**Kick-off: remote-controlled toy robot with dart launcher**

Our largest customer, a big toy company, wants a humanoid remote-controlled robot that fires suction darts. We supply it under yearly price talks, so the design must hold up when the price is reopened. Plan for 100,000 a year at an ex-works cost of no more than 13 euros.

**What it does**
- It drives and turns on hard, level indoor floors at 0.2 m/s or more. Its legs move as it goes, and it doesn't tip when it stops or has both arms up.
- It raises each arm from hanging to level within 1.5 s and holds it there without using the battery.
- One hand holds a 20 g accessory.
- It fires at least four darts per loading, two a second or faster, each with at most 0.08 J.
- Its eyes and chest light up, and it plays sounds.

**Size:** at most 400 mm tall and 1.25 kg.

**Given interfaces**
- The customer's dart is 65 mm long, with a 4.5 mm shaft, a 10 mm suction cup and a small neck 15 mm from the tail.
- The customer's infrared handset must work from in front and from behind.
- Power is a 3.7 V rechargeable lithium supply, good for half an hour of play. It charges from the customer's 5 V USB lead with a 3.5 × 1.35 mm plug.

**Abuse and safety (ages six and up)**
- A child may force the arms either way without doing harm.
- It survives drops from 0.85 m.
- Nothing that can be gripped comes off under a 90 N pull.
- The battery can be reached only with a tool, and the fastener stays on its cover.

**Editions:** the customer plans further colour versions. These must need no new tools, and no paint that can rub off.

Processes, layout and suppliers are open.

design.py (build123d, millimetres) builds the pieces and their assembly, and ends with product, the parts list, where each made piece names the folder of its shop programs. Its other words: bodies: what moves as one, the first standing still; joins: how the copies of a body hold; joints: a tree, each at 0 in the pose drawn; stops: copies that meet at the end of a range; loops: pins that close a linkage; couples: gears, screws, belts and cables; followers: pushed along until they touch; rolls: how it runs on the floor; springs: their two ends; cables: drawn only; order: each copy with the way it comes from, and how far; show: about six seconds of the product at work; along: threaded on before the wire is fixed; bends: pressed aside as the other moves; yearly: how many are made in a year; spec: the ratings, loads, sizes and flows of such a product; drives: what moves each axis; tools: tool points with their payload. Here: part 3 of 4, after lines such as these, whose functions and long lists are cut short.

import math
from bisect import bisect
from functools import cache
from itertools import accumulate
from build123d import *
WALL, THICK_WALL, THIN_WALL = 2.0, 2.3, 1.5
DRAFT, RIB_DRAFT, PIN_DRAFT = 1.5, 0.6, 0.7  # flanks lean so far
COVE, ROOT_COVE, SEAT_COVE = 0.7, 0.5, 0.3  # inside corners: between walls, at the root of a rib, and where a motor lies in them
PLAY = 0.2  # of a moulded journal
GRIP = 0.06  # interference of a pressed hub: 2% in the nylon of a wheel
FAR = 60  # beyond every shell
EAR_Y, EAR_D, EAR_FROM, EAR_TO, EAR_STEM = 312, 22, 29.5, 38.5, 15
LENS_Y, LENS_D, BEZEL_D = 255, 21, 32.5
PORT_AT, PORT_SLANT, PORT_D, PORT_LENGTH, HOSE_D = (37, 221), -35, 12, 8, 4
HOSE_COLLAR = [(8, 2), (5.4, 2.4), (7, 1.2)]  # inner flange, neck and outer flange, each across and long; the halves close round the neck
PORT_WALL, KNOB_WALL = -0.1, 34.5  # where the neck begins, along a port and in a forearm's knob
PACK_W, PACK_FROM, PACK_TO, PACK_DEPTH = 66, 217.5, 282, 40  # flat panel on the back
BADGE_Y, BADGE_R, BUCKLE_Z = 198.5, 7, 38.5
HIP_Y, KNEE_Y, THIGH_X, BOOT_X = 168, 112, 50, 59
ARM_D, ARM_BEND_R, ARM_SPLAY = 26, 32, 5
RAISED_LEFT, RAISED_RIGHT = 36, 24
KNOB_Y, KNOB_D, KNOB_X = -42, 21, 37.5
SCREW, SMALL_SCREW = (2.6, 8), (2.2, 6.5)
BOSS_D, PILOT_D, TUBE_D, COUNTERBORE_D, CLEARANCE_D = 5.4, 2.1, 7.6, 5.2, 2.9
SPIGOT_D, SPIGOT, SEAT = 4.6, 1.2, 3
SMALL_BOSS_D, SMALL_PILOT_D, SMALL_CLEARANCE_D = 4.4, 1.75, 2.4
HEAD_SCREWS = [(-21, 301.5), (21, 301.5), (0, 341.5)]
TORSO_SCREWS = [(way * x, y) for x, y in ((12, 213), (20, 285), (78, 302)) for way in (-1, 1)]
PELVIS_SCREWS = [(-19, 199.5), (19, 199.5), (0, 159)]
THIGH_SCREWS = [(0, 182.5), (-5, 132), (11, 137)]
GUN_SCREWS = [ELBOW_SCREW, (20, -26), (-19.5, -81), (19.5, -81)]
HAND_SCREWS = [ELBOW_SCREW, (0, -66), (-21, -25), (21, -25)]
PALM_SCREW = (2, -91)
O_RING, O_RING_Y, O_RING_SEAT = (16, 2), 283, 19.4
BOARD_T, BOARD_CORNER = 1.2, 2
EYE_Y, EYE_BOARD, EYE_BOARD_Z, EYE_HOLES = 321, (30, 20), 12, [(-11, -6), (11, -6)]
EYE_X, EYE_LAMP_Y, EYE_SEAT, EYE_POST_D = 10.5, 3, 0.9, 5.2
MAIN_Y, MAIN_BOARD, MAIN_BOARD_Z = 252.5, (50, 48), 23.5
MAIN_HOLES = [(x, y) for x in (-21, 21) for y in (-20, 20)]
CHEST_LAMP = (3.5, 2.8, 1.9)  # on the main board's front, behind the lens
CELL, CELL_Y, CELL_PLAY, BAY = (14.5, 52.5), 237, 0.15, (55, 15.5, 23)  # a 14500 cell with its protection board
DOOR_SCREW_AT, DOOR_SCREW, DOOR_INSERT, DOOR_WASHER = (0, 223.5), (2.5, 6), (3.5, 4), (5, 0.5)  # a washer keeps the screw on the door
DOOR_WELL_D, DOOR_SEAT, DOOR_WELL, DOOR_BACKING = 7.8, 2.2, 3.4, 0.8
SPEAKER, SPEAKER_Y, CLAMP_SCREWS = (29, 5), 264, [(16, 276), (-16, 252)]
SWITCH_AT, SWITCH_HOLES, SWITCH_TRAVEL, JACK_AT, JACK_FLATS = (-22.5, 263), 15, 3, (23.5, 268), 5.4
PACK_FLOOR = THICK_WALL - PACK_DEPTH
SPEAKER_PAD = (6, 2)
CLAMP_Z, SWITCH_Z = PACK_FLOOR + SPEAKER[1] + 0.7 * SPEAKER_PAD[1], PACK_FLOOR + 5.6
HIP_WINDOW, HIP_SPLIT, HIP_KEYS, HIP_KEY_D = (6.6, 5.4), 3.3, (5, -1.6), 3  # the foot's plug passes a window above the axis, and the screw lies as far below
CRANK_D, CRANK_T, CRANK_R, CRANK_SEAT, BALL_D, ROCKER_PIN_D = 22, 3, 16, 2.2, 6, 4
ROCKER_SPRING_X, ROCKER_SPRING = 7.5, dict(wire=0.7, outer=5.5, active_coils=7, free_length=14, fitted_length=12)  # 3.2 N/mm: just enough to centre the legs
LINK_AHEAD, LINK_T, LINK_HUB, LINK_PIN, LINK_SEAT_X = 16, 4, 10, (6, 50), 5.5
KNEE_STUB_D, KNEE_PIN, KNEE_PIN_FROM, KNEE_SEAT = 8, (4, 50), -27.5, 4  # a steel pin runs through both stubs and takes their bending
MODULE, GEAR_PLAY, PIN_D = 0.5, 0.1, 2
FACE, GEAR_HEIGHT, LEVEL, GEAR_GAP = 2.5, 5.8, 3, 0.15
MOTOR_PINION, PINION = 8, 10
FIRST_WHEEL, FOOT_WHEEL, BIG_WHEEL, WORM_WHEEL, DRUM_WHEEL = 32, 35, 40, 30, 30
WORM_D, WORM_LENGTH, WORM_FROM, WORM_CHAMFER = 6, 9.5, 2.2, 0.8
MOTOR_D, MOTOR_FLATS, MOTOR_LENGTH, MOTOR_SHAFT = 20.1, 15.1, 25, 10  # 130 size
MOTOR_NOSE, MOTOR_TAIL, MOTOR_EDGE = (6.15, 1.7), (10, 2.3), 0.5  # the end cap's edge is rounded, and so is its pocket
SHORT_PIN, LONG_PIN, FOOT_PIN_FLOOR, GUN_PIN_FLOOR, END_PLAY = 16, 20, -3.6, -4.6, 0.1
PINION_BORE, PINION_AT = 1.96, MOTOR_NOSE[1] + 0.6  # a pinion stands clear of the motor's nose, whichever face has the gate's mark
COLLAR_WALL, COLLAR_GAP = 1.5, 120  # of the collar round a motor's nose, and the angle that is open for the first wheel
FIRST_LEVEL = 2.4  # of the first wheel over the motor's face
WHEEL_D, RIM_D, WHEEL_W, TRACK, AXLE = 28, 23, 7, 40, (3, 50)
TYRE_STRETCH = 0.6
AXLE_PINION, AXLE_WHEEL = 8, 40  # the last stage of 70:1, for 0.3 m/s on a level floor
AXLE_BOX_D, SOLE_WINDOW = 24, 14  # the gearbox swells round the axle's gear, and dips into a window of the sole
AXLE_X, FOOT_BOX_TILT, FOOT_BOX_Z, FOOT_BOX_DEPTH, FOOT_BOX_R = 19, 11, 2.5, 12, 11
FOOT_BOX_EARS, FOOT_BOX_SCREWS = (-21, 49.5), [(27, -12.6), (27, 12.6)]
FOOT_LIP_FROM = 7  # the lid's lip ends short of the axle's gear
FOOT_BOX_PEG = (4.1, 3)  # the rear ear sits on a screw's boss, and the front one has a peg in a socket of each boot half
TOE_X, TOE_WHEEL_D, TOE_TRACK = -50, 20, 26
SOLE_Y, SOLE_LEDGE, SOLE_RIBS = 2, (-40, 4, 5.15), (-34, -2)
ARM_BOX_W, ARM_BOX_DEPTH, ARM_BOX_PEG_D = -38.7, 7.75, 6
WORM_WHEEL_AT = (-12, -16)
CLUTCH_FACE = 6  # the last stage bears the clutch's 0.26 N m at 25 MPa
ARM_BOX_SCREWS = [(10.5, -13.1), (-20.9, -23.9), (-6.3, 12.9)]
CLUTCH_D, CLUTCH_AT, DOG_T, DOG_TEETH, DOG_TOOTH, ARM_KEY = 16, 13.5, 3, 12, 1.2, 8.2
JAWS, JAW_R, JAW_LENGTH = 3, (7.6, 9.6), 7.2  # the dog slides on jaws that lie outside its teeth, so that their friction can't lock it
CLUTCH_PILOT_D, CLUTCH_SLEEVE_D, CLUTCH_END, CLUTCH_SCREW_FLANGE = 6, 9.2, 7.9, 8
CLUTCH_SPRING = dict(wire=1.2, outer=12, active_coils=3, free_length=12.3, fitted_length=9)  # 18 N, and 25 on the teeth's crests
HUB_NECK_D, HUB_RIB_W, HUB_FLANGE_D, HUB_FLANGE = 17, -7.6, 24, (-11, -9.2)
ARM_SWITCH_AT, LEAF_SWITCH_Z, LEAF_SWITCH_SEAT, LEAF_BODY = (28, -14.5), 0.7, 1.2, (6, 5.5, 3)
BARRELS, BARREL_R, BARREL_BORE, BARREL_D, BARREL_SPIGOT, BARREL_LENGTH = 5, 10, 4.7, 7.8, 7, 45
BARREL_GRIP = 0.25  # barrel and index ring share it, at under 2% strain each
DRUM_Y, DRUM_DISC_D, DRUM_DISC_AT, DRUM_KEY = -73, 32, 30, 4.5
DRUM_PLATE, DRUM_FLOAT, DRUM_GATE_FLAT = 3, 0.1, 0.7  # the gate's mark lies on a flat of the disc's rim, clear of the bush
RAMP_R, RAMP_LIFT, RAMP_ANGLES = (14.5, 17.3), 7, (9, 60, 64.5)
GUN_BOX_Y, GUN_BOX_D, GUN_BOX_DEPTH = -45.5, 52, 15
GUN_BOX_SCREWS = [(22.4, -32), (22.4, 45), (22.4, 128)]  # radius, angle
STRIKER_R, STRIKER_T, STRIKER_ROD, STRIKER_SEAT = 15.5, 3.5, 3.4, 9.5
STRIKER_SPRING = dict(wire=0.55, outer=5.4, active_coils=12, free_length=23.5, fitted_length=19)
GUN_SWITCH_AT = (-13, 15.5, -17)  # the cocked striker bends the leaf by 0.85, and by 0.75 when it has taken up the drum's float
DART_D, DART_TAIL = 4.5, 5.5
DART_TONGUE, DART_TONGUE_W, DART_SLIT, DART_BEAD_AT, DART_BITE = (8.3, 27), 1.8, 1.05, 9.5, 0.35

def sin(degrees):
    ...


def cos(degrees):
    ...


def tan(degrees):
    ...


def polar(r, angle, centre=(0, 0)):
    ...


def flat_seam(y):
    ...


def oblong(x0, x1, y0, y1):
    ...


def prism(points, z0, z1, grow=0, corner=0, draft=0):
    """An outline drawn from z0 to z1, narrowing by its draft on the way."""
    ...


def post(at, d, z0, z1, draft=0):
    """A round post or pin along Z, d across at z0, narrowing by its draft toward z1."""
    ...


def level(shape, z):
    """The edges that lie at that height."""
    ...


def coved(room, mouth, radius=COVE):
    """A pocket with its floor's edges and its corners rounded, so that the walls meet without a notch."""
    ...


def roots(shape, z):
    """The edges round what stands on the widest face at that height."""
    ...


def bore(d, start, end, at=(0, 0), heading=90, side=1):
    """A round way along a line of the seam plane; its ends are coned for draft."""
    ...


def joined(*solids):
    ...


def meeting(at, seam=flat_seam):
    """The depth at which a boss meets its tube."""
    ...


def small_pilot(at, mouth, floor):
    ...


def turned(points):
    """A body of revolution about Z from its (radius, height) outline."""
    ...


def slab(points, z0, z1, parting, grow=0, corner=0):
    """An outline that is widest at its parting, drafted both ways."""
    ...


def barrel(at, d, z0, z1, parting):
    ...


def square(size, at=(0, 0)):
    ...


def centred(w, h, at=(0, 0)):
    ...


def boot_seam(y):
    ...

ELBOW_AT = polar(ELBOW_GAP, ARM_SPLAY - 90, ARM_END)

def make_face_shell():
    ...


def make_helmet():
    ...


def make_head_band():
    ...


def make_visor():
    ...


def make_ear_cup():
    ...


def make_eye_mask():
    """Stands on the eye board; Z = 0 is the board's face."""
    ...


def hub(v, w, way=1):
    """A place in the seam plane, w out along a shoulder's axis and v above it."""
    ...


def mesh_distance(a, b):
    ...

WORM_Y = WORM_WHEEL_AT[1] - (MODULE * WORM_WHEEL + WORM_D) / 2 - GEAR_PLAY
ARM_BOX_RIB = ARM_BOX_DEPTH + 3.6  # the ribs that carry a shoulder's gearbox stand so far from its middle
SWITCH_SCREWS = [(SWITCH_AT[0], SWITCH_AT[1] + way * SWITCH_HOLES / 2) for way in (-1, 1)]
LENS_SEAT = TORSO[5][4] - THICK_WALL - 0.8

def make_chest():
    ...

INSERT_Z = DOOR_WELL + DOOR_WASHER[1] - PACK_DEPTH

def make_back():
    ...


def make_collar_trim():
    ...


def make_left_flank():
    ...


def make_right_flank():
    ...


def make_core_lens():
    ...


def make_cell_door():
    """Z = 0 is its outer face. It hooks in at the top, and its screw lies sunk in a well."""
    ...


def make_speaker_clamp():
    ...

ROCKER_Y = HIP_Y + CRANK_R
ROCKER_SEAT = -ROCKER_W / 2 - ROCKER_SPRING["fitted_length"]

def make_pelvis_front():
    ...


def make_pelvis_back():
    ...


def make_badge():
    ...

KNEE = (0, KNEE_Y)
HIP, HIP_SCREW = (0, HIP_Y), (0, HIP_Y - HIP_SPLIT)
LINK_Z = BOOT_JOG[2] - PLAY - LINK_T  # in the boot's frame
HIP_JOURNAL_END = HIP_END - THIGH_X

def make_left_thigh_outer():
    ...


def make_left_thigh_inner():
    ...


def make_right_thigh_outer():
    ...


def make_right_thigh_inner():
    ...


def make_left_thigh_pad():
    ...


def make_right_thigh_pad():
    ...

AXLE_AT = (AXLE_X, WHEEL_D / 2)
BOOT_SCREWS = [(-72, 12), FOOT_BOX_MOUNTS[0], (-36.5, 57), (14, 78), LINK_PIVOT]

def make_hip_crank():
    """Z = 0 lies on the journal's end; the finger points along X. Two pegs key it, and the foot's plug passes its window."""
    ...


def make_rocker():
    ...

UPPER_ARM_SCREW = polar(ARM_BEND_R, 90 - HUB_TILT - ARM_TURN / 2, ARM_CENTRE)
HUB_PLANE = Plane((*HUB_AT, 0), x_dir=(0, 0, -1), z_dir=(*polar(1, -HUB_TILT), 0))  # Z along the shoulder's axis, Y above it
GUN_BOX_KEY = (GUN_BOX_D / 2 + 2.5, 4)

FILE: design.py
# ---------------------------------------------------------------- gears and gearboxes

def teeth(count, shift=None):
    """The outline of an involute gear, with a tooth on +X. Pinions are shifted out and their wheels in."""
    shift = (0.3 if count <= PINION else -0.3) if shift is None else shift
    pitch = MODULE * count / 2
    base, tip, root = pitch * cos(20), pitch + MODULE * ((0.9 if count <= PINION else 1.05 if shift else 1) + shift), pitch - MODULE * (1.05 - shift)
    roll = lambda r: math.degrees(math.tan(a := math.acos(min(base / r, 1))) - a)
    half = lambda r: math.degrees((math.pi * MODULE / 2 + 2 * shift * MODULE * tan(20) - 0.02) / (2 * pitch)) + roll(pitch) - roll(r)
    start = max(base, root)
    edges = []
    for k in range(count):
        mid = 360 * k / count
        for way in (-1, 1):
            edges.append(Edge.make_three_point_arc(*(polar(r, mid + way * half(r)) for r in (start, (start + tip) / 2, tip))))
            if start > root:
                edges.append(Edge.make_line(polar(root, mid + way * half(start)), polar(start, mid + way * half(start))))
        edges += [Edge.make_line(polar(tip, mid - half(tip)), polar(tip, mid + half(tip))),
                  Edge.make_line(polar(root, mid + half(start)), polar(root, mid + 360 / count - half(start)))]
    return Face(Wire(edges))


def toothed(count, z0, z1, shift=None):
    return Solid.extrude(teeth(count, shift).moved(Pos(0, 0, z0)), (0, 0, z1 - z0))


def compound_gear(count, shift=None, pinion=PINION):
    with BuildPart() as part:
        add(toothed(count, 0, FACE, shift))
        add(toothed(pinion, FACE, GEAR_HEIGHT))
        add(post((0, 0), PIN_D + 0.1, 0, GEAR_HEIGHT), mode=Mode.SUBTRACT)
    return part.part


def make_first_gear():
    return compound_gear(FIRST_WHEEL)


def make_foot_gear():
    return compound_gear(FOOT_WHEEL, pinion=AXLE_PINION)


def make_big_gear():
    """Die-cast, so its pinion and bore are drafted."""
    with BuildPart() as part:
        add(toothed(BIG_WHEEL, 0, FACE))
        extrude(teeth(PINION).moved(Pos(0, 0, FACE)), amount=GEAR_HEIGHT - FACE, dir=(0, 0, 1), taper=RIB_DRAFT)
        add(post((0, 0), PIN_D + 0.06, 0, GEAR_HEIGHT, -RIB_DRAFT), mode=Mode.SUBTRACT)
    return part.part


def make_shoulder_gear():
    high = ARM_SPANS[1][1] - ARM_SPANS[1][0]
    with BuildPart() as part:
        add(toothed(BIG_WHEEL, 0, FACE))
        add([post((0, 0), 6.6, FACE, high - CLUTCH_FACE - 0.6, 1), toothed(PINION, FACE, high)])
        add(post((0, 0), PIN_D + 0.08, high, 0, -RIB_DRAFT), mode=Mode.SUBTRACT)
    return part.part


def make_worm_wheel():
    return compound_gear(WORM_WHEEL, 0)


def make_motor_pinion():
    with BuildPart() as part:
        add(toothed(MOTOR_PINION, 0, FACE + 0.7))
        add(post((0, 0), PINION_BORE, 0, 5), mode=Mode.SUBTRACT)
    return part.part


def make_worm():
    """One right-handed start along X; at X = 0 the middle of its groove lies on +Y."""
    lead, tip, root = math.pi * MODULE, WORM_D / 2 + 0.9 * MODULE, WORM_D / 2 - 1.05 * MODULE
    half = lambda r: lead / 4 + 0.005 + (r - WORM_D / 2) * tan(20)
    groove = Face(Wire.make_polygon([(root, 0, -half(root)), (tip + 0.1, 0, -half(tip + 0.1)), (tip + 0.1, 0, half(tip + 0.1)), (root, 0, half(root))]))
    turn = Solid.sweep(groove, Edge.make_helix(lead, lead, WORM_D / 2), is_frenet=True)
    with BuildPart() as part:
        add(Plane.YZ * revolved((0, 0), (root + 0.1, 0), (tip, WORM_CHAMFER), (tip, WORM_LENGTH - WORM_CHAMFER), (root + 0.1, WORM_LENGTH), (0, WORM_LENGTH)))
        for k in range(-1, math.ceil(WORM_LENGTH / lead) + 1):
            add(Plane.YZ * (Pos(0, 0, k * lead) * turn), mode=Mode.SUBTRACT, clean=False)
        add(Plane.YZ * post((0, 0), PINION_BORE, -1, WORM_LENGTH + 1), mode=Mode.SUBTRACT, clean=False)
    return part.part


def make_axle_gear():
    with BuildPart() as part:
        add(toothed(AXLE_WHEEL, 0, FACE))
        add(post((0, 0), 6, FACE, FOOT_BOX_DEPTH - FIRST_LEVEL - 2 * LEVEL - PLAY))
        add(post((0, 0), AXLE[0] - GRIP, -1, 5), mode=Mode.SUBTRACT)
    return part.part


def pin_seats(pins, z_of):
    """z_of gives the heights of a seat's root and tip."""
    return [post(at, 4.1, *z_of(k)[::-1], -PIN_DRAFT) for k, at in enumerate(pins)]


def pin_holes(pins, floor, way=1):
    """Blind holes: a gear's pin is caught between the case's floor and the lid's."""
    return [post(at, PIN_D + 0.02, floor, floor + way * 20, -RIB_DRAFT) for at in pins]


def motor_pocket(grow=0):
    """Takes a 130 motor from its face at Z = 0, keyed by the flat toward -X."""
    end = -MOTOR_LENGTH - 0.1 - grow
    d, flat = MOTOR_D + 0.7 + 2 * grow, MOTOR_FLATS / 2 + 0.36 + grow
    pocket = (post((0, 0), d, 0.01 - 0.5 * bool(grow), end, PIN_DRAFT) & prism(oblong(-flat, 20, -20, 20), 0.01, end, draft=PIN_DRAFT)).solid()
    return pocket.fillet(MOTOR_EDGE + grow, level(pocket, end))


def motor_windows():
    """For the rear boss, and for the leads."""
    return joined(post((0, 0), MOTOR_TAIL[0] + 0.1, -20, -30), prism(oblong(4, 8.8, -2.5, 2.5), -20, -30))


AXLE_MESH = mesh_distance(AXLE_PINION, AXLE_WHEEL)
FOOT_PINS = [(AXLE_MESH + mesh_distance(PINION, FOOT_WHEEL), 0), (AXLE_MESH, 0)]
FOOT_MOTOR = (FOOT_PINS[0][0] + mesh_distance(MOTOR_PINION, FIRST_WHEEL), 0)


def foot_box_outline(z0, z1, grow, draft):
    with BuildPart() as form:
        with BuildSketch(Plane.XY.offset(z0)):
            with Locations((FOOT_MOTOR[0] / 2 + 0.5, 0)):
                RectangleRounded(FOOT_MOTOR[0] + 1 + 2 * (FOOT_BOX_R + grow), 2 * (FOOT_BOX_R + grow), FOOT_BOX_R + grow - 0.5)
        extrude(amount=z1 - z0, taper=draft or 1)
    return form.part

def make_foot_case():
    """Z = 0 is the motor's face, the axle runs through the origin."""
    with BuildPart() as part:
        add([foot_box_outline(0, FOOT_BOX_DEPTH, 0, RIB_DRAFT), foot_box_outline(0, -THIN_WALL, 0, 0), barrel(FOOT_MOTOR, MOTOR_D + 3.5, -THIN_WALL, FOOT_BOX_DEPTH, 0)])
        add(barrel((0, 0), AXLE_BOX_D, -THIN_WALL, FOOT_BOX_DEPTH, 0))
        add([Pos(FOOT_MOTOR) * motor_pocket(1.3), post((0, 0), 6.5, 0, -FOOT_BOX_Z - 8, 0.5), *(barrel(at, 5, -THIN_WALL, FOOT_BOX_DEPTH, 0) for at in FOOT_BOX_SCREWS)])
        for x, root in zip(FOOT_BOX_EARS, (-8, FOOT_MOTOR[0] + 8)):
            add([post((x, 0), 9.4, 0, -FOOT_BOX_Z, 2), prism(oblong(x, root, -4.5, 4.5), 0, -FOOT_BOX_Z, draft=2)])
        add(post((FOOT_BOX_EARS[1], 0), FOOT_BOX_PEG[0], FOOT_BOX_PEG[1], -FOOT_BOX_Z - FOOT_BOX_PEG[1]))
        add([coved(foot_box_outline(0, FOOT_BOX_DEPTH, -1.2, -RIB_DRAFT), FOOT_BOX_DEPTH), post(FOOT_MOTOR, MOTOR_D + 0.8, 0, FOOT_BOX_DEPTH, -PIN_DRAFT)], mode=Mode.SUBTRACT)
        add(coved(post((0, 0), AXLE_BOX_D - 2.4, 0, FOOT_BOX_DEPTH, -RIB_DRAFT), FOOT_BOX_DEPTH), mode=Mode.SUBTRACT)
        add([*pin_seats(FOOT_PINS, lambda k: (FOOT_PIN_FLOOR - 1, FIRST_LEVEL + k * LEVEL - GEAR_GAP)), post((0, 0), 6.5, 0, FIRST_LEVEL + LEVEL - 0.5, 0.5)])
        add([Pos(FOOT_MOTOR) * motor_pocket(), Pos(FOOT_MOTOR) * motor_windows(), post((0, 0), AXLE[0] + 0.15, -FOOT_BOX_Z - 9, FAR, -0.5), *pin_holes(FOOT_PINS, FOOT_PIN_FLOOR),
             post((FOOT_BOX_EARS[0], 0), BOSS_D + 0.4, -FAR, FAR), *(post((FOOT_BOX_EARS[1], 0), 1.8, -0.7, end, -PIN_DRAFT) for end in (-FAR, FAR)),
             *(small_pilot(at, FOOT_BOX_DEPTH, 0) for at in FOOT_BOX_SCREWS)], mode=Mode.SUBTRACT)
    return part.part


def motor_collar(at, gear, lid):
    """Reaches down from a lid, centres the motor's nose and bears on its face; it is open toward the first gear."""
    d, way = MOTOR_NOSE[0] + 0.1, math.degrees(math.atan2(gear[1] - at[1], gear[0] - at[0]))
    gap = prism([at, *(polar(2 * d, way + end * COLLAR_GAP / 2, at) for end in (-1, 1))], 0, lid + 1, draft=RIB_DRAFT)
    return post(at, d + 2 * COLLAR_WALL, 0.1, lid, -RIB_DRAFT).cut(post(at, d, 0, lid + 1, RIB_DRAFT), post(at, d + 0.9, 0, 1, 35), gap)


def make_foot_lid():
    top = FOOT_BOX_DEPTH + THIN_WALL
    with BuildPart() as part:
        add([foot_box_outline(FOOT_BOX_DEPTH, top, -0.1, 0), post(FOOT_MOTOR, MOTOR_D + 3.1, FOOT_BOX_DEPTH, top), *(post(at, 5, FOOT_BOX_DEPTH, top) for at in FOOT_BOX_SCREWS)])
        add(post((0, 0), AXLE_BOX_D - 0.2, FOOT_BOX_DEPTH, top))
        add(foot_box_outline(FOOT_BOX_DEPTH, FOOT_BOX_DEPTH - 0.9, -1.2, 0).cut(foot_box_outline(FOOT_BOX_DEPTH, FOOT_BOX_DEPTH - 1, -2.3, 0), prism(oblong(-FAR, FOOT_LIP_FROM, -FAR, FAR), 0, top)))
        add([*pin_seats(FOOT_PINS, lambda k: (top, FIRST_LEVEL + k * LEVEL + GEAR_HEIGHT + GEAR_GAP)), motor_collar(FOOT_MOTOR, FOOT_PINS[0], FOOT_BOX_DEPTH)])
        add([post((0, 0), AXLE[0] + PLAY, 0, FAR), *pin_holes(FOOT_PINS, FOOT_PIN_FLOOR + SHORT_PIN + END_PLAY, -1), *(post(at, SMALL_CLEARANCE_D, 0, FAR) for at in FOOT_BOX_SCREWS)], mode=Mode.SUBTRACT)
    return part.part


def wheel(d, hub):
    """Rim, web and hub; Z = 0 is the rim's inner edge, and the hub reaches hub further in."""
    with BuildPart() as part:
        with BuildSketch(Plane.XZ):
            r, mid, hole = d / 2, WHEEL_W / 2, (AXLE[0] - GRIP) / 2
            Polygon((hole + 0.3, -hub), (3, -hub), (3.15, mid - 0.8), (r - 1.6, mid - 0.8), (r - 1.5, 0), (r - 0.3, 0), (r - 0.04, 0.3), (r, mid), (r - 0.04, WHEEL_W - 0.3), (r - 0.3, WHEEL_W), (r - 1.5, WHEEL_W),
                    (r - 1.6, mid + 0.8), (3.15, mid + 0.8), (3, WHEEL_W), (hole, WHEEL_W), (hole, 0.3 - hub), align=None)
        revolve(axis=Axis.Z)
    return part.part


def make_drive_wheel():
    return wheel(RIM_D + TYRE_STRETCH, 0.35)


def make_toe_wheel():
    return wheel(TOE_WHEEL_D, 3)


def make_tyre():
    with BuildPart() as part:
        with BuildSketch(Plane.XZ):
            with Locations(((WHEEL_D + RIM_D) / 4, WHEEL_W / 2)):
                Rectangle((WHEEL_D - RIM_D) / 2, WHEEL_W)
            fillet(vertices().group_by(Axis.X)[-1], 1)
        revolve(axis=Axis.Z)
    return part.part


def between(a, b, from_a, from_b):
    """The point at those distances from a and b, to the right of the line from a to b."""
    span, heading = math.dist(a, b), math.degrees(math.atan2(b[1] - a[1], b[0] - a[0]))
    return polar(from_a, heading - math.degrees(math.acos((from_a ** 2 + span ** 2 - from_b ** 2) / (2 * from_a * span))), a)


BIG_MESH = mesh_distance(PINION, BIG_WHEEL)
ARM_PINS = [WORM_WHEEL_AT, between((0, 0), WORM_WHEEL_AT, BIG_MESH, BIG_MESH)]
ARM_MOTOR_X = WORM_WHEEL_AT[0] + 8.5
CLUTCH_WHEEL = (FACE / 2, FACE / 2 + CLUTCH_FACE)
ARM_SPANS = [(FACE / 2 - GEAR_HEIGHT, FACE / 2), (-FACE / 2 - LEVEL, CLUTCH_WHEEL[1] + 0.2)]  # of the worm wheel, pinion down, and of the shoulder gear


def arm_box_form(side, inset):
    z0, z1 = -side * 0.5 * bool(inset), side * (ARM_BOX_DEPTH + THIN_WALL - inset)
    draft = 0.8
    rounds = [post(at, MODULE * count + 5 - 2 * inset, z0, z1, draft) for at, count in (((0, 0), BIG_WHEEL), (ARM_PINS[0], WORM_WHEEL), (ARM_PINS[1], BIG_WHEEL))]
    if side < 0:  # bevelled behind the shoulder gear, to clear the shell
        r, knee = MODULE * BIG_WHEEL / 2 + 2.5 - inset, ARM_SPANS[1][0] - 0.75 + 0.4 * inset
        rounds[2] = Pos(ARM_PINS[1]) * Rot(0, 0, 37) * turned([(0, z0), (r, z0), (r - 0.07, knee), (r - 0.9 * (knee - z1), z1), (0, z1)])
    corner = 0 if inset else 1.8
    motor = prism(oblong(ARM_MOTOR_X, ARM_MOTOR_X + MOTOR_LENGTH, WORM_Y - MOTOR_D / 2, WORM_Y + MOTOR_D / 2), z0, z1, THIN_WALL + 0.15 - inset, corner, draft)
    worm = prism(oblong(ARM_MOTOR_X - 13, ARM_MOTOR_X - THIN_WALL - 0.15 + (0 if inset else 2), WORM_Y - 4.2, WORM_Y + 8), z0, z1, THIN_WALL * (not inset), corner, draft)
    if not inset:
        return joined(*rounds, motor, worm)
    gap = prism(centred(4, 5, (ARM_MOTOR_X - 1.2, WORM_Y + 8)), z0, z1, draft=draft)
    if inset < THIN_WALL:
        return joined(*rounds, motor, worm, gap)
    motor = motor.fillet(COVE, ShapeList(level(motor, z1)).filter_by(Axis.X))
    return joined(*(coved(room, z0) for room in (*rounds, worm, gap)), coved(motor, z0, SEAT_COVE))


def arm_box_ways(side):
    return [bore(MOTOR_NOSE[0] + 0.1, ARM_MOTOR_X - 2.5, ARM_MOTOR_X + 1, (0, WORM_Y), 0, side),
            bore(MOTOR_TAIL[0] + 0.1, ARM_MOTOR_X + MOTOR_LENGTH - 1, ARM_MOTOR_X + MOTOR_LENGTH + 4, (0, WORM_Y), 0, side)]


def arm_box_half(side):
    """Z = 0 is the motor's middle plane, the shoulder's axis runs through the origin. Side 1 is the lid."""
    floor, face, stand = side * ARM_BOX_DEPTH, side * (ARM_BOX_DEPTH + THIN_WALL), side * ARM_BOX_RIB
    with BuildPart() as part:
        add(arm_box_form(side, 0))
        add([post(at, 5.6, 0, side * (2 if side > 0 else 6), 0.5) for at in ARM_BOX_SCREWS])
        add([arm_box_form(side, THIN_WALL), *arm_box_ways(side)], mode=Mode.SUBTRACT)
        for at in [(0, WORM_Y)] + [(0, 0)] * (side < 0):
            add([post(at, ARM_BOX_PEG_D + 1.6, face, stand - side * 0.1, 1), post(at, ARM_BOX_PEG_D + 0.08, face, stand + side * 1.8, 1)])
            add(post(at, ARM_BOX_PEG_D - 2.5, face, side * FAR, -1), mode=Mode.SUBTRACT)
        add(pin_seats(ARM_PINS, lambda k: (stand - side * 0.3, ARM_SPANS[k][side > 0] + side * GEAR_GAP)))
        add(pin_holes(ARM_PINS, side * LONG_PIN / 2 + END_PLAY * (side > 0), -side), mode=Mode.SUBTRACT)
        if side > 0:
            add([post((0, 0), CLUTCH_D + 5, face, stand - 0.1, 1), post((0, 0), CLUTCH_D + 3.08, face, CLUTCH_AT - 0.3, 1)])
            add([post((0, 0), CLUTCH_D + PLAY, floor, FAR, 0.5), *(post(at, SMALL_CLEARANCE_D, -1, FAR) for at in ARM_BOX_SCREWS), *(post(at, 4.6, 2, FAR, -0.5) for at in ARM_BOX_SCREWS),
                 prism(centred(10.4, MOTOR_D + 5, (ARM_MOTOR_X + MOTOR_LENGTH, WORM_Y)), floor - 1.4, FAR)], mode=Mode.SUBTRACT)
        else:
            add([small_pilot(at, 1, -6.5) for at in ARM_BOX_SCREWS], mode=Mode.SUBTRACT)
    return part.part


def make_shoulder_case():
    return arm_box_half(-1)


def make_shoulder_lid():
    return arm_box_half(1)


def clutch_teeth(count, grow=0):
    """Radial ridges with flanks of 45 degrees, standing on Z = 0."""
    ridge = Plane.YZ * prism([(-1.3 - grow, 0), (1.3 + grow, 0), (0.2 + grow, DOG_TOOTH - 0.1 + grow), (-0.2 - grow, DOG_TOOTH - 0.1 + grow)], 5.6 - 5 * grow, CLUTCH_D / 2 - 0.3 + 80 * grow)
    return [Rot(0, 0, 360 * k / count) * ridge for k in range(count)]


def clutch_jaws(root, way, turn):
    """Half of a jaw coupling, with a lead-in at each tip."""
    tip, lead = root + way * JAW_LENGTH, root + way * (JAW_LENGTH - 1)
    ring = post((0, 0), 2 * JAW_R[1], root, tip, RIB_DRAFT).cut(post((0, 0), 2 * JAW_R[0], root, tip, -RIB_DRAFT))
    wedge = [polar(r, end * 90 / JAWS) for r, end in oblong(4, 14, -1, 1)]
    flanks = joined(prism(wedge, root, lead, draft=RIB_DRAFT), prism(wedge, lead, tip, (1 - JAW_LENGTH) * tan(RIB_DRAFT), draft=35))
    return [ring & Rot(0, 0, turn + 360 * k / JAWS) * flanks for k in range(JAWS)]


def make_clutch_gear():
    """The shoulder's last wheel, with the clutch's driving teeth; at its height in the gearbox."""
    with BuildPart() as part:
        add(toothed(BIG_WHEEL, *CLUTCH_WHEEL))
        add(post((0, 0), CLUTCH_D, CLUTCH_WHEEL[1], CLUTCH_AT, 0.5))
        add([Pos(0, 0, CLUTCH_AT) * ridge for ridge in clutch_teeth(DOG_TEETH // 2)])
        add(post((0, 0), CLUTCH_D - 3.6, CLUTCH_WHEEL[0], CLUTCH_AT - 2, 1), mode=Mode.SUBTRACT)
        add(post((0, 0), CLUTCH_SLEEVE_D, CLUTCH_AT - 2, CLUTCH_END, 1))
        add(post((0, 0), CLUTCH_PILOT_D + PLAY, CLUTCH_AT, 0, -RIB_DRAFT), mode=Mode.SUBTRACT)
    return part.part


def make_clutch_dog():
    with BuildPart() as part:
        Cylinder(JAW_R[1], DOG_T, align=(Align.CENTER, Align.CENTER, Align.MIN))
        add(clutch_jaws(DOG_T, 1, 0))
        add([*clutch_teeth(DOG_TEETH, 0.03), post((0, 0), CLUTCH_PILOT_D + PLAY, -1, FAR)], mode=Mode.SUBTRACT)
    return part.part


SPRING_SEAT = CLUTCH_AT + DOG_T + CLUTCH_SPRING["fitted_length"]


def make_arm_shaft():
    """At its height in the gearbox. Its pilot reaches past the free spring, its jaws meet the dog's before that is compressed, and the screw draws the clutch together."""
    step = SPRING_SEAT - JAW_LENGTH
    with BuildPart() as part:
        add(post((0, 0), 2 * JAW_R[1], SPRING_SEAT, HUB_FLANGE[0] - ARM_BOX_W - 0.3))
        add(prism(square(ARM_KEY), SPRING_SEAT + 1, -3.2 - ARM_BOX_W, 0.03, 0.8, 0.5))
        add([*clutch_jaws(SPRING_SEAT, -1, 180 / JAWS), post((0, 0), CLUTCH_SLEEVE_D, SPRING_SEAT, step, 1), post((0, 0), CLUTCH_PILOT_D + 0.05, step, CLUTCH_END, 0.5)])
        add([post((0, 0), 5, -ARM_BOX_W, step + 1.8, 1), post((0, 0), PILOT_D + 0.05, CLUTCH_END - 1, step + 2.5, 0.5)], mode=Mode.SUBTRACT)
    return part.part


GUN_THIRD = (mesh_distance(PINION, DRUM_WHEEL), 0)
GUN_SECOND = between((0, 0), GUN_THIRD, 13, BIG_MESH)
GUN_FIRST = between((0, 0), GUN_SECOND, 13, BIG_MESH)
GUN_MOTOR = between((0, 0), GUN_FIRST, 12.3, mesh_distance(MOTOR_PINION, FIRST_WHEEL))
GUN_MOTOR_AT = Pos(GUN_MOTOR) * Rot(0, 0, math.degrees(math.atan2(GUN_MOTOR[1] - GUN_FIRST[1], GUN_MOTOR[0] - GUN_FIRST[0])))
GUN_PINS = [GUN_FIRST, GUN_SECOND, GUN_THIRD]
GUN_BOX_HOLES = [polar(*at) for at in GUN_BOX_SCREWS]
STRIKER_AT = (0, STRIKER_R)
DRUM_Z = GUN_BOX_Y - DRUM_Y  # the drum's back, in the gearbox's frame
DRUM_LEVEL = FIRST_LEVEL + 3 * LEVEL
SPRING_FLOOR = STRIKER_SEAT - STRIKER_SPRING["fitted_length"]


def make_launcher_case():
    """Z = 0 is the motor's face, and Z runs toward the muzzle."""
    with BuildPart() as part:
        add([post((0, 0), GUN_BOX_D, 0, GUN_BOX_DEPTH, PIN_DRAFT), post((0, 0), GUN_BOX_D, 0, -THIN_WALL, 1), slab(oblong(GUN_BOX_D / 2 - 1, GUN_BOX_KEY[0], -GUN_BOX_KEY[1] / 2, GUN_BOX_KEY[1] / 2), -THIN_WALL, 9, 0)])
        add([GUN_MOTOR_AT * motor_pocket(1.3), post(STRIKER_AT, 8.8, 0, SPRING_FLOOR - THIN_WALL, 0.5), post(GUN_SWITCH_AT[:2], SMALL_BOSS_D + 0.3, 0, GUN_SWITCH_AT[2], 0.5)])
        fillet(roots(part.part, -THIN_WALL), COVE)
        add(coved(post((0, 0), GUN_BOX_D - 2.9, 0, GUN_BOX_DEPTH, -PIN_DRAFT).cut(*(post(at, 5.2, 0, GUN_BOX_DEPTH, 0.5) for at in GUN_BOX_HOLES)), GUN_BOX_DEPTH), mode=Mode.SUBTRACT)
        add(pin_seats(GUN_PINS, lambda k: (GUN_PIN_FLOOR - 1, FIRST_LEVEL + k * LEVEL - GEAR_GAP)))
        add([GUN_MOTOR_AT * motor_pocket(), GUN_MOTOR_AT * motor_windows(), post(STRIKER_AT, STRIKER_SPRING["outer"] + 0.7, 1, SPRING_FLOOR, 0.5), post(STRIKER_AT, STRIKER_ROD + PLAY, 0, -FAR),
             *pin_holes(GUN_PINS, GUN_PIN_FLOOR), *(small_pilot(at, GUN_BOX_DEPTH, 0) for at in GUN_BOX_HOLES), small_pilot(GUN_SWITCH_AT[:2], GUN_SWITCH_AT[2], -THIN_WALL)], mode=Mode.SUBTRACT)
    return part.part


def make_launcher_lid():
    top, tail = GUN_BOX_DEPTH + THIN_WALL, DRUM_Z - DART_TAIL
    dart_stop = turned([(BARREL_R - 0.7, top), (BARREL_R + 0.7, top), (BARREL_R + 0.6, tail), (BARREL_R - 0.6, tail)])
    collar = motor_collar(GUN_MOTOR, GUN_FIRST, GUN_BOX_DEPTH).cut(post((0, 0), MODULE * DRUM_WHEEL + 1.3, GUN_BOX_DEPTH, 0, -RIB_DRAFT))
    with BuildPart() as part:
        add(post((0, 0), GUN_BOX_D - 0.3, GUN_BOX_DEPTH, top))
        add([dart_stop, collar, prism(centred(STRIKER_T + 3, 9, STRIKER_AT), GUN_BOX_DEPTH, GUN_BOX_DEPTH - 3, draft=1)])
        fillet([*roots(part.part, GUN_BOX_DEPTH), *(edge for edge in level(part.part, top) if edge.radius < BARREL_R + 1)], ROOT_COVE)
        add(prism(centred(STRIKER_T + 0.6, 6, (0, BARREL_R)), top, tail, draft=-1), mode=Mode.SUBTRACT)
        add(post((0, 0), GUN_BOX_D - 2.8, GUN_BOX_DEPTH, GUN_BOX_DEPTH - 1).cut(coved(post((0, 0), GUN_BOX_D - 5, GUN_BOX_DEPTH, 0), 0, ROOT_COVE), *(post(at, 7.8, 0, FAR) for at in GUN_BOX_HOLES)))
        add([*pin_seats(GUN_PINS, lambda k: (top, FIRST_LEVEL + k * LEVEL + GEAR_HEIGHT + GEAR_GAP)), post((0, 0), 10, GUN_BOX_DEPTH, DRUM_LEVEL + FACE + DRUM_FLOAT)])
        add([post((0, 0), 7 + PLAY, 0, FAR), prism(centred(STRIKER_T + 0.2, 6.2, STRIKER_AT), GUN_BOX_DEPTH - 4, FAR, draft=-RIB_DRAFT), *pin_holes(GUN_PINS, GUN_PIN_FLOOR + LONG_PIN + END_PLAY, -1),
             *(post(at, SMALL_CLEARANCE_D, 0, FAR) for at in GUN_BOX_HOLES)], mode=Mode.SUBTRACT)
    return part.part


def make_drum_gear():
    """At its height in the gearbox; the index ring is screwed to its key."""
    top = GUN_BOX_DEPTH + THIN_WALL + 0.3
    with BuildPart() as part:
        add(toothed(DRUM_WHEEL, DRUM_LEVEL, DRUM_LEVEL + FACE))
        add([post((0, 0), 7, DRUM_LEVEL + FACE, top), prism(square(DRUM_KEY + GRIP / 2), top, top + 3), prism(square(DRUM_KEY + 0.02), top + 3, DRUM_Z - 0.2, draft=1)])
        add([post((0, 0), 3, DRUM_LEVEL, top - 1.5), post((0, 0), PILOT_D + 0.2, DRUM_Z, DRUM_Z - SCREW[1], 1)], mode=Mode.SUBTRACT)
    return part.part


BARREL_SPOTS = [polar(BARREL_R, 90 + 360 * k / BARRELS) for k in range(BARRELS)]


def make_index_ring():
    """The drum's back, at Z = 0, with a cocking ramp for each barrel."""
    inner, outer = RAMP_R
    start, crest, cliff = RAMP_ANGLES
    half = STRIKER_R * sin((crest - start) / 2)
    ring = turned([(inner, 1), (outer, 1), (outer - 0.15, -RAMP_LIFT), (inner + 0.15, -RAMP_LIFT)])
    sector = prism([polar(5, 95), polar(25, 95), polar(25, 90 - cliff), polar(5, 90 - cliff)], 2, -RAMP_LIFT - 1, draft=RIB_DRAFT)
    slope = [(-half * 8 / 7, RAMP_LIFT / 14), (half * 9 / 7, -RAMP_LIFT * 8 / 7), (2 * half, -RAMP_LIFT * 8 / 7), (2 * half, RAMP_LIFT / 14)]
    ramp = ring & sector & Rot(0, 0, -(start + crest) / 2) * (Plane.XZ * prism(slope, -5, -25))
    with BuildPart() as part:
        add(post((0, 0), 2 * outer + 0.6, 0, DRUM_PLATE))
        add([Rot(0, 0, 360 * k / BARRELS) * ramp for k in range(BARRELS)])
        add(post((0, 0), 8.6, 0, GUN_BOX_DEPTH + THIN_WALL + 0.3 - DRUM_Z, 0.5))
        add([prism(square(DRUM_KEY), -FAR, -7.5), prism(square(DRUM_KEY), -7.5, 0, draft=0.5), post((0, 0), CLEARANCE_D, -1, FAR),
             *(post(at, BARREL_SPIGOT, -1, FAR) for at in BARREL_SPOTS)], mode=Mode.SUBTRACT)
    return part.part


def barrel_bore(at, end):
    """Narrowest at the bead."""
    return post(at, BARREL_BORE, DART_BEAD_AT, end, -RIB_DRAFT)


def make_barrel_cluster():
    """Each barrel has its tongue toward the drum's axis, in a slot that is open to the rear."""
    (tip, root), half, wall = DART_TONGUE, DART_TONGUE_W / 2, BARREL_BORE / 2 + 0.3
    slits = [prism(oblong(-5, -0.8, way * half, way * (half + DART_SLIT)), root, -1, draft=-RIB_DRAFT) for way in (-1, 1)]
    bead = Plane.XZ * prism([(-wall, tip), (DART_BITE - DART_D / 2, DART_BEAD_AT), (-wall, 2 * DART_BEAD_AT - tip)], -half, half)
    with BuildPart() as tube:
        add([post((0, 0), BARREL_D + 0.5, DRUM_DISC_AT, DRUM_PLATE, PIN_DRAFT), post((0, 0), BARREL_D, DRUM_DISC_AT, BARREL_LENGTH, RIB_DRAFT)])
        add([post((0, 0), BARREL_SPIGOT + BARREL_GRIP, DRUM_PLATE, 0.8), post((0, 0), BARREL_SPIGOT + BARREL_GRIP, 0.8, 0.2, 20)])
        add([barrel_bore((0, 0), end) for end in (-1, FAR)], mode=Mode.SUBTRACT)
        add(bead)
        add([*slits, prism(oblong(-5, -0.8, -half, half), -1, tip)], mode=Mode.SUBTRACT)
    with BuildPart() as part:
        add(post((0, 0), DRUM_DISC_D, DRUM_DISC_AT, DRUM_DISC_AT + 2))
        add([prism(oblong(DRUM_DISC_D / 2 - DRUM_GATE_FLAT, FAR, -FAR, FAR), 0, FAR), *(post(at, BARREL_D - 1, 0, FAR) for at in BARREL_SPOTS)], mode=Mode.SUBTRACT)
        with PolarLocations(BARREL_R, BARRELS, 90):
            add(tube.part)
    return part.part


def make_striker():
    """X is the distance from the drum's axis, Y the height in the gearbox."""
    foot = DRUM_Z - 0.03
    with BuildPart() as part:
        add(slab([(BARREL_R - 1.7, foot), (STRIKER_R + 3, foot), (STRIKER_R + 3, STRIKER_SEAT), (STRIKER_R - 3, STRIKER_SEAT), (STRIKER_R - 3, foot - 3), (BARREL_R - 1.7, foot - 3)],
                 -STRIKER_T / 2, STRIKER_T / 2, 0))
        add(bore(STRIKER_ROD, STRIKER_SEAT + 1, SPRING_FLOOR - 3, (STRIKER_R, 0)))
    return part.part


# ---------------------------------------------------------------- boards, springs and bought parts

def board(size, holes):
    with BuildPart() as part:
        with BuildSketch():
            RectangleRounded(*size, BOARD_CORNER)
            with Locations(*holes):
                Circle(SMALL_CLEARANCE_D / 2, mode=Mode.SUBTRACT)
        extrude(amount=BOARD_T)
    return part.part


def make_main_board():
    return board(MAIN_BOARD, MAIN_HOLES)


def make_chest_lamp():
    with BuildPart() as part:
        add(prism(centred(*CHEST_LAMP[:2]), 0, CHEST_LAMP[2]))
    return part.part


def make_eye_board():
    return board(EYE_BOARD, EYE_HOLES)


def coil(spring):
    with BuildPart() as part:
        with BuildSketch():
            Circle(spring["outer"] / 2)
            Circle(spring["outer"] / 2 - spring["wire"], mode=Mode.SUBTRACT)
        extrude(amount=spring["fitted_length"])
    return part.part


def make_rocker_spring():
    return coil(ROCKER_SPRING)


def make_clutch_spring():
    return coil(CLUTCH_SPRING)


def make_striker_spring():
    return coil(STRIKER_SPRING)


def revolved(*points):
    with BuildPart() as part:
        with BuildSketch(Plane.XZ):
            Polygon(*points, align=None)
        revolve(axis=Axis.Z)
    return part.part


def make_screw(d, length):
    head, high = 0.95 * d, 0.83 * d
    with BuildPart() as part:
        add(revolved((0, -length), (0.1 * d, -length), (d / 2, 0.8 * d - length), (d / 2, 0), (head, 0), (head, 0.58 * high), (0.67 * head, high), (0, high)))
        with Locations((0, 0, high)):
            Box(d, 0.22 * d, high, mode=Mode.SUBTRACT)
            Box(0.22 * d, d, high, mode=Mode.SUBTRACT)
    return part.part


def make_pin(d, length, edge=0.2):
    return revolved((0, 0), (d / 2 - edge, 0), (d / 2, edge), (d / 2, length - edge), (d / 2 - edge, length), (0, length))


def make_speaker_pad():
    return make_pin(*SPEAKER_PAD)


def make_clutch_screw():
    with BuildPart() as part:
        add(make_screw(*SCREW))
        add(post((0, 0), CLUTCH_SCREW_FLANGE, 0, 0.7))
    return part.part


def make_o_ring(inner, cord):
    with BuildPart() as part:
        Torus((inner + cord) / 2, cord / 2)
    return part.part


def make_motor():
    """Z = 0 is its face; the tags stand on the flat toward +X."""
    with BuildPart() as part:
        with BuildSketch():
            Circle(MOTOR_D / 2)
            Rectangle(MOTOR_FLATS, MOTOR_D, mode=Mode.INTERSECT)
        extrude(amount=-MOTOR_LENGTH)
        add(prism(oblong(MOTOR_FLATS / 2, MOTOR_FLATS / 2 + 1.4, -4.25, 4.25), -MOTOR_LENGTH, 4.5 - MOTOR_LENGTH))
        fillet(level(part.part, -MOTOR_LENGTH), MOTOR_EDGE)
        add([post((0, 0), MOTOR_NOSE[0], 0, MOTOR_NOSE[1]), post((0, 0), MOTOR_TAIL[0], -MOTOR_LENGTH, -MOTOR_LENGTH - MOTOR_TAIL[1])])
        add(post((0, 0), PIN_D + 0.06, 5, -FAR), mode=Mode.SUBTRACT)
    return part.part


def make_motor_shaft():
    return revolved((0, MOTOR_SHAFT - 38), (PIN_D / 2, MOTOR_SHAFT - 38), (PIN_D / 2, MOTOR_SHAFT - 0.2), (PIN_D / 2 - 0.2, MOTOR_SHAFT), (0, MOTOR_SHAFT))


def make_cell():
    return make_pin(*CELL)


def make_speaker():
    r, high = SPEAKER[0] / 2, SPEAKER[1]
    return revolved((0, 1), (r - 2, 0.4), (r - 2, 0), (r, 0), (r, 2), (7, 3), (7, high), (0, high))


def make_leaf_switch():
    with BuildPart() as part:
        add([prism(centred(*LEAF_BODY[:2]), 0, LEAF_BODY[2]), prism(oblong(-5.5, -3, -1, 1), 0.5, 0.8), prism(oblong(-5.5, -3, -1, 1), 2.2, 2.5)])
        add([post((0, 0), SMALL_CLEARANCE_D, -1, 4), post((0, 0), 4.5, LEAF_SWITCH_SEAT, 4)], mode=Mode.SUBTRACT)
    return part.part


def make_switch_leaf():
    with BuildPart() as part:
        add(prism(oblong(3, 14.5, -1.4, 1.4), 1.7, 1.9))
    return part.part


def make_power_switch():
    """Z = 0 is the face of its flange, and the body lies behind it."""
    with BuildPart() as part:
        add([prism(centred(5.7, SWITCH_HOLES + 4.5), 0, 0.5), prism(centred(5.7, 10), 0.5, 5.5), *(prism(centred(1.5, 0.4, (0, y)), 5.5, 8) for y in (-3, 0, 3))])
        add([prism(centred(3.1, 3 + SWITCH_TRAVEL), -1, 3), *(post((0, way * SWITCH_HOLES / 2), SMALL_CLEARANCE_D, -1, 1) for way in (-1, 1))], mode=Mode.SUBTRACT)
    return part.part


def make_switch_slider():
    with BuildPart() as part:
        add(prism(square(3), 3, -PACK_DEPTH - SWITCH_Z - 1.1))
    return part.part


def make_charge_jack():
    """Z = 0 is the panel's face, and the body lies below it, with two flats."""
    with BuildPart() as part:
        add(revolved((0, -1), (0.65, -1), (0.65, -8), (1.85, -8), (1.85, 1.2), (4, 1.2), (4, 0), (3, 0), (3, -7), (2.5, -7), (2.5, -11), (0, -11)))
        add([prism(oblong(way * JACK_FLATS / 2, way * 4, -4, 4), 0, -8) for way in (-1, 1)], mode=Mode.SUBTRACT)
    return part.part


def make_door_screw():
    d, length = DOOR_SCREW
    with BuildPart() as part:
        add(revolved((0, -length), (d / 2 - 0.25, -length), (d / 2, 0.25 - length), (d / 2, 0), (d, 0), (d, 1.2), (0.67 * d, 2.1), (0, 2.1)))
        with Locations((0, 0, 2.1)):
            Box(d, 0.22 * d, 2.1, mode=Mode.SUBTRACT)
            Box(0.22 * d, d, 2.1, mode=Mode.SUBTRACT)
    return part.part


def make_sleeve(d, length, hole):
    """Z = 0 is its top."""
    return revolved((hole / 2, 0), (d / 2, 0), (d / 2, -length), (hole / 2, -length))


def make_hose_collar():
    """Moulded on a hose; Z = 0 is the shoulder that takes a pull, and Z runs outward."""
    (inner, behind), (neck, wall), (outer, ahead), r = *HOSE_COLLAR, HOSE_D / 2
    return revolved((r, -behind), (inner / 2, -behind), (inner / 2, 0), (neck / 2, 0), (neck / 2, wall), (outer / 2, wall), (outer / 2, wall + ahead), (r, wall + ahead))


def make_jack_nut():
    with BuildPart() as part:
        with BuildSketch():
            RegularPolygon(4, 6, major_radius=False)
            Circle(3, mode=Mode.SUBTRACT)
        extrude(amount=1.6)
    return part.part


# ---------------------------------------------------------------- where everything stands

LEFT, RIGHT = 1, -1
WAYS = {"left": LEFT, "right": RIGHT}
UPRIGHT = Location(Plane.XZ)  # the frame of head, torso and pelvis
OVER = Rot(180, 0, 0)


def twin(place, way=RIGHT, mirrored=False):
    """A left place on the given side: for the piece's mirror image, or for a piece that is its own."""
    if way == LEFT:
        return place
    plane, flip = Plane(place), lambda v: Vector(-v.X, v.Y, v.Z)
    return Location(Plane(flip(plane.origin), x_dir=flip(plane.x_dir) * (-1 if mirrored else 1), z_dir=flip(plane.z_dir)))


def both(*places):
    return [twin(place, way) for way in (LEFT, RIGHT) for place in places]


def point(place, *at):
    return [round(v, 3) for v in (place * Pos(*at)).position]


def pointing(place, *way):
    return [round(v, 5) for v in (place * Pos(*(way or (0, 0, 1)))).position - place.position]


def shell_screws(place, spots, seam=flat_seam):
    return [place * Pos(*at, meeting(at, seam) - SEAT) * OVER for at in spots]


def driver_angle(at, count, driven_at, driven_count, driven_angle):
    """How a gear stands so that its teeth lie in the gaps of the one it drives."""
    line = math.degrees(math.atan2(driven_at[1] - at[1], driven_at[0] - at[0]))
    return (line - (driven_angle - line - 180 - 180 / driven_count) * driven_count / count) % (360 / count)


def train(out_angle, wheels, spots, pinion=PINION):
    """The angles of the gears at spots, from the output back to the motor; wheels: the teeth that each of them drives; pinion: the teeth that drive the output."""
    angles, driven_at = [out_angle], (0, 0)
    for count, at in zip(wheels, spots):
        angles.append(driver_angle(at, MOTOR_PINION if count == FIRST_WHEEL else pinion, driven_at, count, angles[-1]))
        driven_at, pinion = at, PINION
    return angles[1:]


THIGH_AT = Pos(THIGH_X, 0, 0) * Location(Plane.YZ)
BOOT_AT = Pos(BOOT_X, 0, 0) * Location(Plane.YZ)
FOOT_BOX_AT = BOOT_AT * Pos(*AXLE_AT, FOOT_BOX_Z) * Rot(0, 0, 180 - FOOT_BOX_TILT)
FOOT_ANGLES = train(0, (AXLE_WHEEL, FOOT_WHEEL, FIRST_WHEEL), (FOOT_PINS[1], FOOT_PINS[0], FOOT_MOTOR), AXLE_PINION)
CRANK_AT = THIGH_AT * Pos(*HIP, HIP_JOURNAL_END) * OVER * Rot(0, 0, -90)
ROCKER_AT = Pos(0, 0, ROCKER_Y)
SOLE_AT = Pos(BOOT_X, 0, SOLE_Y) * Rot(0, 0, 90)
RAISED = {LEFT: RAISED_LEFT, RIGHT: RAISED_RIGHT}


def wheel_places(at, track):
    return [BOOT_AT * Pos(*at, 0) * turn * Pos(0, 0, (track - WHEEL_W) / 2) for turn in (Rot(), OVER)]


def arm_box_at(way):
    return twin(UPRIGHT * Location(HUB_PLANE) * Pos(0, 0, ARM_BOX_W), way, mirrored=True)


def arm_swing(way):
    """From the hanging arm to the arm as it stands."""
    return arm_box_at(way) * Rot(0, 0, -way * RAISED[way]) * arm_box_at(way).inverse()


def arm_at(way):
    return arm_swing(way) * UPRIGHT


def forearm_at(way):
    return arm_at(way) * Pos(way * ELBOW_AT[0], ELBOW_AT[1]) * Rot(0, 0, way * ARM_SPLAY)


def clutch_at(way, z=0):
    return arm_swing(way) * arm_box_at(way) * Pos(0, 0, z) * Rot(0, 0, 45)


def arm_angles(way):
    return train(45 - way * RAISED[way], (BIG_WHEEL, BIG_WHEEL), ARM_PINS[::-1])


def arm_motor_at(way):
    return arm_box_at(way) * Location(Plane((ARM_MOTOR_X, WORM_Y, 0), x_dir=(0, 0, 1), z_dir=(-1, 0, 0)))


def worm_at(way):
    """Turned so that the wheel's nearest tooth lies in its groove."""
    tooth = WORM_WHEEL_AT[0] + MODULE * WORM_WHEEL / 2 * math.radians(arm_angles(way)[1] + 90)
    return arm_motor_at(way) * Pos(0, 0, WORM_FROM) * Rot(0, 0, 90 - 360 * (ARM_MOTOR_X - WORM_FROM - tooth) / (math.pi * MODULE)) * Location(Plane.YZ).inverse()

def arm_switch_at(way):
    return UPRIGHT * Location(Plane((*hub(*ARM_SWITCH_AT, way), LEAF_SWITCH_Z), x_dir=Vector(hub(0, 0, way)) - Vector(hub(1, 0, way)), z_dir=(0, 0, -1)))


HAND_AT, GUN_AT = forearm_at(LEFT), forearm_at(RIGHT)
DOWN_THE_ARM = Rot(90, 0, 0)
GUN_BOX_AT = GUN_AT * Pos(0, GUN_BOX_Y) * DOWN_THE_ARM
GUN_ANGLES = train(0, (DRUM_WHEEL, BIG_WHEEL, BIG_WHEEL, FIRST_WHEEL), (*GUN_PINS[::-1], GUN_MOTOR))
GUN_SWITCH = GUN_BOX_AT * Pos(*GUN_SWITCH_AT) * OVER
STRIKER_PLACE = GUN_BOX_AT * Location(Plane((0, 0, 0), x_dir=(0, 1, 0), z_dir=(1, 0, 0)))
MAIN_BOARD_AT = UPRIGHT * Pos(0, MAIN_Y, MAIN_BOARD_Z)
EYE_BOARD_AT = UPRIGHT * Pos(0, EYE_Y, EYE_BOARD_Z)
SWITCH_PLACE = UPRIGHT * Pos(*SWITCH_AT, SWITCH_Z)
COLLAR_PLACES = [*both(UPRIGHT * Pos(polar(PORT_WALL, PORT_SLANT, PORT_AT)) * Rot(0, 0, PORT_SLANT) * Rot(0, 90, 0)),
                 *(forearm_at(way) * Pos(way * KNOB_WALL, KNOB_Y) * Rot(0, way * 90, 0) for way in (LEFT, RIGHT))]
CLAMP_TURN = math.degrees(math.atan2(CLAMP_SCREWS[0][1] - SPEAKER_Y, CLAMP_SCREWS[0][0]))

# Motors and what goes with them, in this order: left foot, right foot, left shoulder, right shoulder, launcher
MOTOR_PLACES = [*both(FOOT_BOX_AT * Pos(*FOOT_MOTOR)), arm_motor_at(LEFT), arm_motor_at(RIGHT), GUN_BOX_AT * GUN_MOTOR_AT]


def gear_at(box, at, z, angle):
    return box * Pos(*at, z) * Rot(0, 0, angle)


FOOT_BOXES, ARM_BOXES = both(FOOT_BOX_AT), [arm_box_at(LEFT), arm_box_at(RIGHT)]
SCREW_PLACES = {
    "head": shell_screws(UPRIGHT, HEAD_SCREWS),
    "torso": shell_screws(UPRIGHT, TORSO_SCREWS),
    "pelvis": shell_screws(UPRIGHT, PELVIS_SCREWS),
    "palm": shell_screws(HAND_AT, [PALM_SCREW]),
    "left forearm": shell_screws(HAND_AT, HAND_SCREWS),
    "right forearm": shell_screws(GUN_AT, GUN_SCREWS),
    "drum": [GUN_BOX_AT * Pos(0, 0, DRUM_Z + DRUM_PLATE)],
}
SMALL_SCREW_PLACES = {
    "eyes": [EYE_BOARD_AT * Pos(*at, BOARD_T + EYE_SEAT) for at in EYE_HOLES],
    "board": [MAIN_BOARD_AT * Pos(*at) * OVER for at in MAIN_HOLES],
    "speaker": [UPRIGHT * Pos(*at, CLAMP_Z + 2) for at in CLAMP_SCREWS],
    "switch": [UPRIGHT * Pos(*at, SWITCH_Z + 0.5) for at in SWITCH_SCREWS],
    "launcher gearbox": [GUN_BOX_AT * Pos(*at, GUN_BOX_DEPTH + THIN_WALL) for at in GUN_BOX_HOLES],
    "launcher switch": [GUN_SWITCH * Pos(0, 0, LEAF_SWITCH_SEAT)],
}
for name, way in WAYS.items():
    SCREW_PLACES[f"{name} thigh"] = [twin(place, way) for place in shell_screws(THIGH_AT, THIGH_SCREWS)]
    SCREW_PLACES[f"{name} crank"] = [twin(CRANK_AT * Pos(-HIP_SPLIT, 0, CRANK_SEAT), way)]
    SCREW_PLACES[f"{name} boot"] = [twin(place, way) for place in shell_screws(BOOT_AT, BOOT_SCREWS, boot_seam)]
    SCREW_PLACES[f"{name} upper arm"] = shell_screws(arm_at(way), [(way * UPPER_ARM_SCREW[0], UPPER_ARM_SCREW[1])])
    SMALL_SCREW_PLACES[f"{name} foot gearbox"] = [twin(FOOT_BOX_AT * Pos(*at, FOOT_BOX_DEPTH + THIN_WALL), way) for at in FOOT_BOX_SCREWS]
    SMALL_SCREW_PLACES[f"{name} shoulder gearbox"] = [arm_box_at(way) * Pos(*at, 2) for at in ARM_BOX_SCREWS]


def copies(places, piece):
    return [place * piece for place in places]


if __name__ == "__main__":
    assembly = Compound(children=[
        UPRIGHT * make_chest(),  # Chest-1
        UPRIGHT * make_back(),  # Back-1
        UPRIGHT * make_collar_trim(),  # Collar trim-1
        UPRIGHT * make_left_flank(),  # Left flank-1
        UPRIGHT * make_right_flank(),  # Right flank-1
        UPRIGHT * Pos(0, LENS_Y, LENS_SEAT) * make_core_lens(),  # Core lens-1
        MAIN_BOARD_AT * make_main_board(),  # Main board-1
        MAIN_BOARD_AT * Pos(0, LENS_Y - MAIN_Y, BOARD_T) * make_chest_lamp(),  # Chest lamp-1
        UPRIGHT * Pos(0, 0, -PACK_DEPTH) * make_cell_door(),  # Cell door-1
        UPRIGHT * Pos(*DOOR_SCREW_AT, DOOR_SEAT - PACK_DEPTH) * OVER * make_door_screw(),  # Door screw-1
        UPRIGHT * Pos(*DOOR_SCREW_AT, DOOR_WELL - PACK_DEPTH) * OVER * make_sleeve(*DOOR_WASHER, DOOR_SCREW[0] - 0.05),  # Door washer-1
        UPRIGHT * Pos(*DOOR_SCREW_AT, INSERT_Z) * OVER * make_sleeve(*DOOR_INSERT, DOOR_SCREW[0]),  # Door insert-1
        UPRIGHT * Pos(-CELL[1] / 2, CELL_Y, -BAY[2] - CELL_PLAY - CELL[0] / 2) * Rot(0, 90, 0) * make_cell(),  # Cell-1
        UPRIGHT * Pos(0, SPEAKER_Y, PACK_FLOOR) * make_speaker(),  # Speaker-1
        UPRIGHT * Pos(0, SPEAKER_Y, CLAMP_Z) * Rot(0, 0, CLAMP_TURN) * make_speaker_clamp(),  # Speaker clamp-1
        UPRIGHT * Pos(0, SPEAKER_Y, CLAMP_Z - SPEAKER_PAD[1]) * make_speaker_pad(),  # Speaker pad-1
        SWITCH_PLACE * make_power_switch(),  # Power switch-1
        SWITCH_PLACE * Pos(0, SWITCH_TRAVEL / 2) * make_switch_slider(),  # Switch slider-1
        UPRIGHT * Pos(*JACK_AT, -PACK_DEPTH) * OVER * make_charge_jack(),  # Charge jack-1
        UPRIGHT * Pos(*JACK_AT, PACK_FLOOR) * make_jack_nut(),  # Jack nut-1
        UPRIGHT * make_face_shell(),  # Face-1
        UPRIGHT * make_helmet(),  # Helmet-1
        UPRIGHT * make_head_band(),  # Head band-1
        UPRIGHT * make_visor(),  # Visor-1
        *copies(both(Pos(EAR_FROM, 0, EAR_Y) * Rot(0, 90, 0)), make_ear_cup()),  # Ear cup
        EYE_BOARD_AT * make_eye_board(),  # Eye board-1
        EYE_BOARD_AT * Pos(0, 0, BOARD_T) * make_eye_mask(),  # Eye mask-1
        Pos(0, 0, O_RING_Y) * make_o_ring(*O_RING),  # Neck ring-1
        UPRIGHT * make_pelvis_front(),  # Pelvis front-1
        UPRIGHT * make_pelvis_back(),  # Pelvis back-1
        UPRIGHT * Pos(0, BADGE_Y, BUCKLE_Z - 0.6) * make_badge(),  # Badge-1
        ROCKER_AT * make_rocker(),  # Rocker-1
        *copies(both(UPRIGHT * Pos(ROCKER_SPRING_X, ROCKER_Y, ROCKER_SEAT)), make_rocker_spring()),  # Rocker spring
        *copies(both(BOOT_AT * Pos(-LINK_AHEAD, HIP_Y, LINK_Z + LINK_T - LINK_PIN[1])), make_pin(*LINK_PIN, 0.6)),  # Link pin
        *copies(both(THIGH_AT * Pos(*KNEE, KNEE_PIN_FROM)), make_pin(*KNEE_PIN, 0.4)),  # Knee pin
        *copies(both(CRANK_AT), make_hip_crank()),  # Hip crank
        THIGH_AT * make_left_thigh_outer(),  # Left thigh outer-1
        THIGH_AT * make_left_thigh_inner(),  # Left thigh inner-1
        THIGH_AT * make_left_thigh_pad(),  # Left thigh pad-1
        twin(THIGH_AT, mirrored=True) * make_right_thigh_outer(),  # Right thigh outer-1
        twin(THIGH_AT, mirrored=True) * make_right_thigh_inner(),  # Right thigh inner-1
        twin(THIGH_AT, mirrored=True) * make_right_thigh_pad(),  # Right thigh pad-1
